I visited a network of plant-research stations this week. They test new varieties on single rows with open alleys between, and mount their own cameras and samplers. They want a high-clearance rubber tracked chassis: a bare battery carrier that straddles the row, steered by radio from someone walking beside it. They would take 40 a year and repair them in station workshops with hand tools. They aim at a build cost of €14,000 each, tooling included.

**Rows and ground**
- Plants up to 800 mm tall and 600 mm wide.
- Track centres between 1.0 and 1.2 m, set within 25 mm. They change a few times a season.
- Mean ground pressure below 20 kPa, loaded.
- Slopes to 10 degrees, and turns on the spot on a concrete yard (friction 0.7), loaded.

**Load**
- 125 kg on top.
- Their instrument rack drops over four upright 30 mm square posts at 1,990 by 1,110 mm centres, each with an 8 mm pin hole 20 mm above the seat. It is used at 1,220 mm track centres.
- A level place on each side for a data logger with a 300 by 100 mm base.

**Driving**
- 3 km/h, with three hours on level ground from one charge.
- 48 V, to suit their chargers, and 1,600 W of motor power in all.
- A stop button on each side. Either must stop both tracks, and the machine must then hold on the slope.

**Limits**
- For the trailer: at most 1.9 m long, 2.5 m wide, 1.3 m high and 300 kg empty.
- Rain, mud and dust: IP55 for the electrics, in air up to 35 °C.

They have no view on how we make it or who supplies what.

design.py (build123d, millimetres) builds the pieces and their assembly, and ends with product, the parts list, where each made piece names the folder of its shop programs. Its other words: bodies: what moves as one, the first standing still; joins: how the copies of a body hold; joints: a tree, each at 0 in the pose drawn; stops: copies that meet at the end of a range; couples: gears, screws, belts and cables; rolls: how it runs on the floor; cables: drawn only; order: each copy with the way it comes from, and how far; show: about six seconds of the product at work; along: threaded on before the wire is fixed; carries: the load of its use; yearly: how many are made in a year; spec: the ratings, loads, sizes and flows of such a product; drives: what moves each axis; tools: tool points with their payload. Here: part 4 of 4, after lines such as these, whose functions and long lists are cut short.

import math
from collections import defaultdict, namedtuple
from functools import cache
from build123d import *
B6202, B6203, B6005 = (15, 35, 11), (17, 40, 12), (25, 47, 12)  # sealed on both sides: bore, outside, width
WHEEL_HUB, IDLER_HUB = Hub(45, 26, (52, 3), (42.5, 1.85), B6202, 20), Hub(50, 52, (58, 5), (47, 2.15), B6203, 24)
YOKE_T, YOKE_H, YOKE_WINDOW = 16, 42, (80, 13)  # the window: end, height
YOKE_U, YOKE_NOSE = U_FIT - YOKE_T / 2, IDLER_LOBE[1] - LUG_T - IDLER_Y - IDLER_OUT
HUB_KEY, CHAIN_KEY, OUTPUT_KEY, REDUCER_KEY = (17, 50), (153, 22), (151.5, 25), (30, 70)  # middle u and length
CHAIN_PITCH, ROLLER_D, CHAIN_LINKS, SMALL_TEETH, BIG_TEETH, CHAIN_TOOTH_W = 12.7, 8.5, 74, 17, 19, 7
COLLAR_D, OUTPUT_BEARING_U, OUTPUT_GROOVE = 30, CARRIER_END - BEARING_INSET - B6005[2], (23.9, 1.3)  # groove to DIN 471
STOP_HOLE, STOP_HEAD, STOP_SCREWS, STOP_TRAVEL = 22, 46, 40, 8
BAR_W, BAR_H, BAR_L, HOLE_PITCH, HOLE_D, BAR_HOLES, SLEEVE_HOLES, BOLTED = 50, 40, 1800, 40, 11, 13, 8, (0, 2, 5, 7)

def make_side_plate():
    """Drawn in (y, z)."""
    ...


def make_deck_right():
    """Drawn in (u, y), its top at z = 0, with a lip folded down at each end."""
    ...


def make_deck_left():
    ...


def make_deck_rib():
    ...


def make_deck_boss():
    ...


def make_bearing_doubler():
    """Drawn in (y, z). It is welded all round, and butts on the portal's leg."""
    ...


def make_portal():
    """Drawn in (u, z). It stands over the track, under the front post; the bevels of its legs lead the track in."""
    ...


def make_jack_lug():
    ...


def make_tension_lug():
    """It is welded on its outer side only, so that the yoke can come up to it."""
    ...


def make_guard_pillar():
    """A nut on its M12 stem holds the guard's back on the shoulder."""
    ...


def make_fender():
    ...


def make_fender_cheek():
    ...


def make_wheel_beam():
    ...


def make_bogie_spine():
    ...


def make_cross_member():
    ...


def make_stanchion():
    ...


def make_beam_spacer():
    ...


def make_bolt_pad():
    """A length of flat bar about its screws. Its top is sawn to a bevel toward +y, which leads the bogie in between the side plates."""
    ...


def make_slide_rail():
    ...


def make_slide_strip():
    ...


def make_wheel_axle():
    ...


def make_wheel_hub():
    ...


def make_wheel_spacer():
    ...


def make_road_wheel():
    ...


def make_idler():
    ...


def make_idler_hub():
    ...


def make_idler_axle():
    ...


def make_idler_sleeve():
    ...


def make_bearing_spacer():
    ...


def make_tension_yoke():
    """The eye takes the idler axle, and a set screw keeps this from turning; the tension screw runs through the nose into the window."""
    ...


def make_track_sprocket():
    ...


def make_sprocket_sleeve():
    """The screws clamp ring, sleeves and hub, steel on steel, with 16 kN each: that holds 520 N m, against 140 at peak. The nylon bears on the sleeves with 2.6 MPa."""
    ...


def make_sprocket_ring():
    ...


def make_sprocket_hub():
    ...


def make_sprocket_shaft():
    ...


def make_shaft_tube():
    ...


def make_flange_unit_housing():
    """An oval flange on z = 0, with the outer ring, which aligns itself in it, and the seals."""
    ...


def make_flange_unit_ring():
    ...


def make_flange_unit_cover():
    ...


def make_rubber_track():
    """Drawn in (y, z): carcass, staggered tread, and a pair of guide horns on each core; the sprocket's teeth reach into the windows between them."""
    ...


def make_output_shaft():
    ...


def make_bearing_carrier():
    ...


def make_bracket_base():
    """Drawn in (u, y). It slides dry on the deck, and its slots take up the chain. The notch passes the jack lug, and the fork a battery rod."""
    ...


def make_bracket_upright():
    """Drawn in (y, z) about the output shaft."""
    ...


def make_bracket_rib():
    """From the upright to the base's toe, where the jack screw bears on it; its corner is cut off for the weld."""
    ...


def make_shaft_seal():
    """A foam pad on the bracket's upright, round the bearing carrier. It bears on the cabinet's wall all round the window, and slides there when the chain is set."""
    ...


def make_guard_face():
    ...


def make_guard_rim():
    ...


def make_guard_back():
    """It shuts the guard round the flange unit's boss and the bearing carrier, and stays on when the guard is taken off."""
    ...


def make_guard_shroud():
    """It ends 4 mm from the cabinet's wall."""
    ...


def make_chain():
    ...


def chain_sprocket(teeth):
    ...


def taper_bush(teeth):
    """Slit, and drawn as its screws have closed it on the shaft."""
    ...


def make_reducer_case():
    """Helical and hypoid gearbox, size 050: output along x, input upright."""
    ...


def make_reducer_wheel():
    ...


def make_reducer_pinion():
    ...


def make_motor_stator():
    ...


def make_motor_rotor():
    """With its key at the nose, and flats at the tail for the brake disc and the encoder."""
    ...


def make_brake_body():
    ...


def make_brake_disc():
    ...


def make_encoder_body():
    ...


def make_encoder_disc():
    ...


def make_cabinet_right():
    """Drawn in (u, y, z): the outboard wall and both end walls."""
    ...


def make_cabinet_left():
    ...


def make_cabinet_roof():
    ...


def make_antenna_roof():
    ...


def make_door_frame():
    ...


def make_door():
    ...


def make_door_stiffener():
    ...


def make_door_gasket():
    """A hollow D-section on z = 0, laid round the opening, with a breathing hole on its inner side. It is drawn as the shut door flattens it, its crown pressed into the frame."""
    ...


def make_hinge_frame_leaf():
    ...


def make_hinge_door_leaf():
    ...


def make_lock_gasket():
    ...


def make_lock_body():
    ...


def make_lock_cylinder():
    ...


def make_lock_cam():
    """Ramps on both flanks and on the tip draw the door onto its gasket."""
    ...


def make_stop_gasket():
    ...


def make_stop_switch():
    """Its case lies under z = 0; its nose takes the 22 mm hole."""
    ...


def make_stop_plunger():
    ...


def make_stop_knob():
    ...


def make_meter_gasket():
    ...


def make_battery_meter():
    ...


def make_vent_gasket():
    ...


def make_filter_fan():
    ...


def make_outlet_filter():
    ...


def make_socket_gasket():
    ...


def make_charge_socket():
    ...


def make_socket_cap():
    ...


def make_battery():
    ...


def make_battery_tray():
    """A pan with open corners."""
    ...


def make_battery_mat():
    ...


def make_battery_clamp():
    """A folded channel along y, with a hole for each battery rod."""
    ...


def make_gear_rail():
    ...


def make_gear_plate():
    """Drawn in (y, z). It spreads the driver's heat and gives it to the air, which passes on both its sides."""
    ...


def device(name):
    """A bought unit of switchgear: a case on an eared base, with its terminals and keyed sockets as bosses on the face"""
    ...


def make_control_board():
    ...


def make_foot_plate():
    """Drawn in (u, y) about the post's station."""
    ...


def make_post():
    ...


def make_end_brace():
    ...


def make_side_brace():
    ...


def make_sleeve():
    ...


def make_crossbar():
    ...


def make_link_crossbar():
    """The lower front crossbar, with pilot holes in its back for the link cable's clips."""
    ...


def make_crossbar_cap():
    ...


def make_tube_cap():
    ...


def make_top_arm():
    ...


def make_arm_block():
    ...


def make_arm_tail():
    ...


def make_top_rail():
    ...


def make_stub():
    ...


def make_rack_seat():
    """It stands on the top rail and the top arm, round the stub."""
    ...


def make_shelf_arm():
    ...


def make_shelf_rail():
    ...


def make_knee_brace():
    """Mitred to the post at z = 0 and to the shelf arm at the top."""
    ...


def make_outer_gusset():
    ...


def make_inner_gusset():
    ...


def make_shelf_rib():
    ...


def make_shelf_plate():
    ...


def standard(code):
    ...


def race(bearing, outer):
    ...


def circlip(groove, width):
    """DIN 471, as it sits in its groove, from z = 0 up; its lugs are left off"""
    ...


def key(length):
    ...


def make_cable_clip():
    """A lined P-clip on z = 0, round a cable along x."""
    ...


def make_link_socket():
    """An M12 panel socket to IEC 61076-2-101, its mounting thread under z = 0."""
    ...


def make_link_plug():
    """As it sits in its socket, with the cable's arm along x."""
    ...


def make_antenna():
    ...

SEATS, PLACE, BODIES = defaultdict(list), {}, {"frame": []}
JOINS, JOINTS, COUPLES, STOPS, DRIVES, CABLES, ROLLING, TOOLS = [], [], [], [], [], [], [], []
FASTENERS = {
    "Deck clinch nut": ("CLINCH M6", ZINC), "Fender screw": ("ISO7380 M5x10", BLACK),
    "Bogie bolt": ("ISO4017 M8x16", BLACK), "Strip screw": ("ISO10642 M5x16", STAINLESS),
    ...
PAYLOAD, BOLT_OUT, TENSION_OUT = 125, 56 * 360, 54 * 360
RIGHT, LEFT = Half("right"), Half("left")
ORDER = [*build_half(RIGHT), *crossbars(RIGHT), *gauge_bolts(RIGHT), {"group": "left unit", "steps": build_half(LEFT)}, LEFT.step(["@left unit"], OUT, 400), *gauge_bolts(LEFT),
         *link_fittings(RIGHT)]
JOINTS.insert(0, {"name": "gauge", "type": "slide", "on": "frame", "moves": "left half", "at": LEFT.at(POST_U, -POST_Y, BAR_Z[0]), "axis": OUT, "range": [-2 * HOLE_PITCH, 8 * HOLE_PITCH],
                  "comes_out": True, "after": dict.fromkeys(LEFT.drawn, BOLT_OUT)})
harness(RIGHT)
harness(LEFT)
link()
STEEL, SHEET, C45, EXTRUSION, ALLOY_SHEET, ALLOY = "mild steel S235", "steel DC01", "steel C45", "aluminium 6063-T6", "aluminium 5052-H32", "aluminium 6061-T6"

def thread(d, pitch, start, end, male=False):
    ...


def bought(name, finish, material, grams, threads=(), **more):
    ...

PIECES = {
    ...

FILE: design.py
    "Branch fuses": bought("two-way fuse holder with 15 A and 3 A 80 V blade fuses", "black plastic", "PA6-GF30 V0", 35),
    "Contactor": bought("DC contactor 48 V 100 A, coil 12 V 3 W", "dark grey plastic", "PBT-GF30 V0", 300),
    "Stop relay": bought("two-pole relay, NO, 60 V DC 5 A, force-guided, coil 12 V 0.5 W", "dark grey plastic", "PBT-GF30 V0", 45),
    "Charge relay": bought("relay, NO 60 V DC 20 A and NC, coil 48 V 1.5 W", "dark grey plastic", "PBT-GF30 V0", 60),
    "Precharge resistor": bought("aluminium-clad resistor 68 ohm, rated for 50 W", "gold", ALLOY, 32),
    "Converter": bought("DC-DC converter 48 V to 12 V 3 A, short-circuit proof", "aluminium", ALLOY, 160),
    "Receiver": bought("radio receiver 2.4 GHz 5 V 0.3 W, 10 channels, S.BUS", "black plastic", "ABS", 15),
    "Link terminals": bought("plug-in terminal block, 6 way, 10 A", "grey plastic", "PA6 V0", 30),
}
PIECES["Tension yoke"]["threads"] = [thread(8, 1.25, (YOKE_NOSE, 0, 0), (YOKE_WINDOW[0], 0, 0))]

if __name__ == "__main__":
    def copies(name, piece=None):
        piece = piece or standard(FASTENERS[name][0])
        return [seat * piece for seat in SEATS[name]]

    assembly = Compound(children=[
        *copies("Deck right", make_deck_right()),  # Deck right
        *copies("Side plate", make_side_plate()),  # Side plate
        *copies("Deck clinch nut"),  # Deck clinch nut
        *copies("Deck boss", make_deck_boss()),  # Deck boss
        *copies("Deck rib", make_deck_rib()),  # Deck rib
        *copies("Portal", make_portal()),  # Portal
        *copies("Bearing doubler", make_bearing_doubler()),  # Bearing doubler
        *copies("Jack lug", make_jack_lug()),  # Jack lug
        *copies("Tension lug", make_tension_lug()),  # Tension lug
        *copies("Guard pillar", make_guard_pillar()),  # Guard pillar
        *copies("Battery tray", make_battery_tray()),  # Battery tray
        *copies("Wheel beam", make_wheel_beam()),  # Wheel beam
        *copies("Wheel axle", make_wheel_axle()),  # Wheel axle
        *copies("Beam spacer", make_beam_spacer()),  # Beam spacer
        *copies("Bogie spine", make_bogie_spine()),  # Bogie spine
        *copies("Cross member", make_cross_member()),  # Cross member
        *copies("Bolt pad", make_bolt_pad()),  # Bolt pad
        *copies("Stanchion", make_stanchion()),  # Stanchion
        *copies("Slide rail", make_slide_rail()),  # Slide rail
        *copies("Slide strip", make_slide_strip()),  # Slide strip
        *copies("Strip screw"),  # Strip screw
        *copies("Road wheel", make_road_wheel()),  # Road wheel
        *copies("Wheel hub", make_wheel_hub()),  # Wheel hub
        *copies("Wheel circlip", circlip(WHEEL_HUB.groove, 4.7)),  # Wheel circlip
        *copies("Wheel spacer", make_wheel_spacer()),  # Wheel spacer
        *copies("Wheel bearing outer", race(B6202, outer=True)),  # Wheel bearing outer
        *copies("Wheel bearing inner", race(B6202, outer=False)),  # Wheel bearing inner
        *copies("Wheel washer"),  # Wheel washer
        *copies("Wheel screw"),  # Wheel screw
        *copies("Track sprocket", make_track_sprocket()),  # Track sprocket
        *copies("Sprocket hub", make_sprocket_hub()),  # Sprocket hub
        *copies("Sprocket sleeve", make_sprocket_sleeve()),  # Sprocket sleeve
        *copies("Sprocket ring", make_sprocket_ring()),  # Sprocket ring
        *copies("Sprocket screw"),  # Sprocket screw
        *copies("Idler", make_idler()),  # Idler
        *copies("Idler hub", make_idler_hub()),  # Idler hub
        *copies("Idler circlip", circlip(IDLER_HUB.groove, 5.1)),  # Idler circlip
        *copies("Bearing spacer", make_bearing_spacer()),  # Bearing spacer
        *copies("Idler bearing outer", race(B6203, outer=True)),  # Idler bearing outer
        *copies("Idler bearing inner", race(B6203, outer=False)),  # Idler bearing inner
        *copies("Idler sleeve", make_idler_sleeve()),  # Idler sleeve
        *copies("Tension yoke", make_tension_yoke()),  # Tension yoke
        *copies("Rubber track", make_rubber_track()),  # Rubber track
        *copies("Bogie bolt"),  # Bogie bolt
        *copies("Idler axle", make_idler_axle()),  # Idler axle
        *copies("Yoke set screw"),  # Yoke set screw
        *copies("Tension screw"),  # Tension screw
        *copies("Idler washer"),  # Idler washer
        *copies("Tension washer"),  # Tension washer
        *copies("Idler nut"),  # Idler nut
        *copies("Sprocket shaft", make_sprocket_shaft()),  # Sprocket shaft
        *copies("Hub key", key(HUB_KEY[1])),  # Hub key
        *copies("Shaft tube", make_shaft_tube()),  # Shaft tube
        *copies("Flange unit housing", make_flange_unit_housing()),  # Flange unit housing
        *copies("Flange unit ring", make_flange_unit_ring()),  # Flange unit ring
        *copies("Ring set screw"),  # Ring set screw
        *copies("Flange unit cover", make_flange_unit_cover()),  # Flange unit cover
        *copies("Shaft bearing outer", race(B6005, outer=True)),  # Shaft bearing outer
        *copies("Shaft bearing inner", race(B6005, outer=False)),  # Shaft bearing inner
        *copies("Flange screw"),  # Flange screw
        *copies("Flange nut"),  # Flange nut
        *copies("Bracket base", make_bracket_base()),  # Bracket base
        *copies("Bracket upright", make_bracket_upright()),  # Bracket upright
        *copies("Bracket rib", make_bracket_rib()),  # Bracket rib
        *copies("Bearing carrier", make_bearing_carrier()),  # Bearing carrier
        *copies("Jack nut"),  # Jack nut
        *copies("Jack screw"),  # Jack screw
        *copies("Bracket washer"),  # Bracket washer
        *copies("Bracket bolt"),  # Bracket bolt
        *copies("Deck washer"),  # Deck washer
        *copies("Deck screw"),  # Deck screw
        *copies("Deck nut"),  # Deck nut
        *copies("Reducer wheel", make_reducer_wheel()),  # Reducer wheel
        *copies("Reducer pinion", make_reducer_pinion()),  # Reducer pinion
        *copies("Reducer case", make_reducer_case()),  # Reducer case
        *copies("Reducer screw"),  # Reducer screw
        *copies("Motor stator", make_motor_stator()),  # Motor stator
        *copies("Motor rotor", make_motor_rotor()),  # Motor rotor
        *copies("Brake body", make_brake_body()),  # Brake body
        *copies("Encoder body", make_encoder_body()),  # Encoder body
        *copies("Shaft seal", make_shaft_seal()),  # Shaft seal
        *copies("Motor screw"),  # Motor screw
        *copies("Brake disc", make_brake_disc()),  # Brake disc
        *copies("Brake screw"),  # Brake screw
        *copies("Encoder disc", make_encoder_disc()),  # Encoder disc
        *copies("Encoder screw"),  # Encoder screw
        *copies("Top rail", make_top_rail()),  # Top rail
        *copies("Shelf rail", make_shelf_rail()),  # Shelf rail
        *copies("Foot plate", make_foot_plate()),  # Foot plate
        *copies("Post", make_post()),  # Post
        *copies("Sleeve", make_sleeve()),  # Sleeve
        *copies("Arm block", make_arm_block()),  # Arm block
        *copies("Arm tail", make_arm_tail()),  # Arm tail
        *copies("Top arm", make_top_arm()),  # Top arm
        *copies("Outer gusset", make_outer_gusset()),  # Outer gusset
        *copies("Inner gusset", make_inner_gusset()),  # Inner gusset
        *copies("Shelf arm", make_shelf_arm()),  # Shelf arm
        *copies("Tube cap", make_tube_cap()),  # Tube cap
        *copies("Knee brace", make_knee_brace()),  # Knee brace
        *copies("Stub", make_stub()),  # Stub
        *copies("Rack seat", make_rack_seat()),  # Rack seat
        *copies("Shelf plate", make_shelf_plate()),  # Shelf plate
        *copies("Shelf rib", make_shelf_rib()),  # Shelf rib
        *copies("End brace", make_end_brace()),  # End brace
        *copies("Brace screw"),  # Brace screw
        *copies("Side brace", make_side_brace()),  # Side brace
        *copies("Toe screw"),  # Toe screw
        *copies("Cabinet right", make_cabinet_right()),  # Cabinet right
        *copies("Cabinet roof", make_cabinet_roof()),  # Cabinet roof
        *copies("Door frame", make_door_frame()),  # Door frame
        *copies("Gear rail", make_gear_rail()),  # Gear rail
        *copies("Hinge clinch nut"),  # Hinge clinch nut
        *copies("Gear plate", make_gear_plate()),  # Gear plate
        *copies("Plate washer"),  # Plate washer
        *copies("Plate screw"),  # Plate screw
        *copies("Motor driver", device("Motor driver")),  # Motor driver
        *copies("Gear screw"),  # Gear screw
        *copies("Fuse holder", device("Fuse holder")),  # Fuse holder
        *copies("Branch fuses", device("Branch fuses")),  # Branch fuses
        *copies("Contactor", device("Contactor")),  # Contactor
        *copies("Stop relay", device("Stop relay")),  # Stop relay
        *copies("Charge relay", device("Charge relay")),  # Charge relay
        *copies("Precharge resistor", device("Precharge resistor")),  # Precharge resistor
        *copies("Link terminals", device("Link terminals")),  # Link terminals
        *copies("Stop switch", make_stop_switch()),  # Stop switch
        *copies("Stop plunger", make_stop_plunger()),  # Stop plunger
        *copies("Stop knob", make_stop_knob()),  # Stop knob
        *copies("Battery meter", make_battery_meter()),  # Battery meter
        *copies("Charge socket", make_charge_socket()),  # Charge socket
        *copies("Stop gasket", make_stop_gasket()),  # Stop gasket
        *copies("Socket gasket", make_socket_gasket()),  # Socket gasket
        *copies("Meter gasket", make_meter_gasket()),  # Meter gasket
        *copies("Stop screw"),  # Stop screw
        *copies("Socket screw"),  # Socket screw
        *copies("Filter fan", make_filter_fan()),  # Filter fan
        *copies("Outlet filter", make_outlet_filter()),  # Outlet filter
        *copies("Vent gasket", make_vent_gasket()),  # Vent gasket
        *copies("Link socket", make_link_socket()),  # Link socket
        *copies("Panel washer"),  # Panel washer
        *copies("Panel nut"),  # Panel nut
        *copies("Battery rod"),  # Battery rod
        *copies("Rod nut"),  # Rod nut
        *copies("Big chain sprocket", chain_sprocket(BIG_TEETH)),  # Big chain sprocket
        *copies("Big taper bush", taper_bush(BIG_TEETH)),  # Big taper bush
        *copies("Chain key", key(CHAIN_KEY[1])),  # Chain key
        *copies("Output shaft", make_output_shaft()),  # Output shaft
        *copies("Reducer key", key(REDUCER_KEY[1])),  # Reducer key
        *copies("Output key", key(OUTPUT_KEY[1])),  # Output key
        *copies("Shaft circlip", circlip(OUTPUT_GROOVE, 3)),  # Shaft circlip
        *copies("Shaft washer"),  # Shaft washer
        *copies("Shaft screw"),  # Shaft screw
        *copies("Small chain sprocket", chain_sprocket(SMALL_TEETH)),  # Small chain sprocket
        *copies("Small taper bush", taper_bush(SMALL_TEETH)),  # Small taper bush
        *copies("Chain", make_chain()),  # Chain
        *copies("Guard back", make_guard_back()),  # Guard back
        *copies("Guard shroud", make_guard_shroud()),  # Guard shroud
        *copies("Pillar washer"),  # Pillar washer
        *copies("Pillar nut"),  # Pillar nut
        *copies("Guard face", make_guard_face()),  # Guard face
        *copies("Guard rim", make_guard_rim()),  # Guard rim
        *copies("Guard screw"),  # Guard screw
        *copies("Fender", make_fender()),  # Fender
        *copies("Fender cheek", make_fender_cheek()),  # Fender cheek
        *copies("Fender screw"),  # Fender screw
        *copies("Battery mat", make_battery_mat()),  # Battery mat
        *copies("Battery", make_battery()),  # Battery
        *copies("Battery clamp", make_battery_clamp()),  # Battery clamp
        *copies("Clamp nut"),  # Clamp nut
        *copies("Door", make_door()),  # Door
        *copies("Door stiffener", make_door_stiffener()),  # Door stiffener
        *copies("Door gasket", make_door_gasket()),  # Door gasket
        *copies("Lock body", make_lock_body()),  # Lock body
        *copies("Lock cylinder", make_lock_cylinder()),  # Lock cylinder
        *copies("Lock cam", make_lock_cam()),  # Lock cam
        *copies("Lock gasket", make_lock_gasket()),  # Lock gasket
        *copies("Lock screw"),  # Lock screw
        *copies("Cam screw"),  # Cam screw
        *copies("Hinge frame leaf", make_hinge_frame_leaf()),  # Hinge frame leaf
        *copies("Hinge door leaf", make_hinge_door_leaf()),  # Hinge door leaf
        *copies("Frame leaf screw"),  # Frame leaf screw
        *copies("Door leaf screw"),  # Door leaf screw
        *copies("Crossbar", make_crossbar()),  # Crossbar
        *copies("Link crossbar", make_link_crossbar()),  # Link crossbar
        *copies("Crossbar cap", make_crossbar_cap()),  # Crossbar cap
        *copies("Cable clip", make_cable_clip()),  # Cable clip
        *copies("Clip screw"),  # Clip screw
        *copies("Link plug", make_link_plug()),  # Link plug
        *copies("Sleeve bolt"),  # Sleeve bolt
        *copies("Sleeve nut"),  # Sleeve nut
        *copies("Deck left", make_deck_left()),  # Deck left
        *copies("Cabinet left", make_cabinet_left()),  # Cabinet left
        *copies("Antenna roof", make_antenna_roof()),  # Antenna roof
        *copies("Antenna", make_antenna()),  # Antenna
        *copies("Clip clinch nut"),  # Clip clinch nut
        *copies("Panel clip screw"),  # Panel clip screw
        *copies("Converter", device("Converter")),  # Converter
        *copies("Receiver", device("Receiver")),  # Receiver
        *copies("Control board", make_control_board()),  # Control board
        *copies("Board spacer"),  # Board spacer
        *copies("Board screw"),  # Board screw
        *copies("Socket cap", make_socket_cap()),  # Socket cap
        *copies("Cap screw"),  # Cap screw
    ])

product = {
    "name": "High-clearance rubber tracked chassis",
    "yearly": 40,
    "pieces": PIECES,
    "bodies": BODIES,
    "joins": JOINS,
    "joints": JOINTS,
    "stops": STOPS,
    "couples": COUPLES,
    "drives": DRIVES,
    "tools": TOOLS,
    "rolls": {"along": [0, 1, 0], "wheels": ROLLING, "driven_by": "right sprocket"},
    # Rails. 48 V, 30 A peak, one on each side: battery, 50 A fuse, stop disconnect, contactor, driver, and back to the battery, all on 6 mm2.
    #   Two branches leave it on 6 mm2: ahead of the disconnect, a 15 A fuse, the charge relay and 1.5 mm2 to the 10 A charge socket;
    #   behind it, a 3 A fuse and 0.5 mm2 to the driver's key input, the meter, the fan and the converter.
    #   The key input lies ahead of the contactor: it feeds the driver's logic, CAN, Hall sensors and encoder (4 W), and there the driver measures its own pack.
    #   So the 68 ohm resistor across the contactor charges only the driver's 2200 uF, to 90% in 0.35 s. Each driver reports its key and B+ voltages over CAN,
    #   and the board closes the contactors only when B+ has reached 90% of the key voltage on both sides.
    #   The socket's pins are dead until the charger feeds the pilot pin, and through it the charge relay's coil.
    #   12 V, 3 A: the converter in the left cabinet. It feeds the control board, and on each side the coils of contactor and stop relay (0.3 A together).
    #   5 V, 0.2 A and 3.3 V, 0.1 A: regulators on the board, for the receiver, the controller and its CAN transceiver.
    # Each driver serves its own side: motor on 3 x 6 mm2, Hall sensors and encoder (5 V) on shielded leads, and the 48 V brake on its brake output.
    #   One pole of the stop relay lies in that brake lead, and the other in the driver's enable input.
    # The board takes the receiver's S.BUS and commands both drivers over CAN; they are the ends of the bus, and each has its 120 ohm terminator switched in.
    #   Six cores of the link carry CAN, ground, the right stop loop and the right coils.
    # The auxiliary contacts of both stop buttons and the NC contacts of both charge relays lie in series ahead of all four coils. Either button, a charger or a pulled link
    #   drops both contactors and both stop relays: both brakes close and both drivers are disabled, even if a contactor has welded or a motor is feeding its driver.
    "cables": CABLES,
    "order": ORDER,
    "carries": [{"on": RIGHT.rail + LEFT.rail, "newtons": PAYLOAD * 9.81}],
    "show": [{"move": {"right drive": 660, "left drive": 660}, "seconds": 1.5, "steady": True}, {"move": {"right drive": 0, "left drive": 0}, "seconds": 1.5, "steady": True},
             {"move": {"left stop": STOP_TRAVEL, "left lock": 90}, "seconds": 0.4}, {"move": {"left door": 100}, "seconds": 0.7},
             {"move": dict.fromkeys(LEFT.drawn, BOLT_OUT), "seconds": 0.6}, {"move": {"gauge": 8 * HOLE_PITCH}, "seconds": 1.2}],
    "spec": {"size": [2140, 1690, 1187], "grams": 225000, "volts": 48, "watts": 1600, "ip": 55,
             "loads": [{"joint": drive["joint"], "newton_metres": drive["peak"]} for drive in DRIVES]},
}
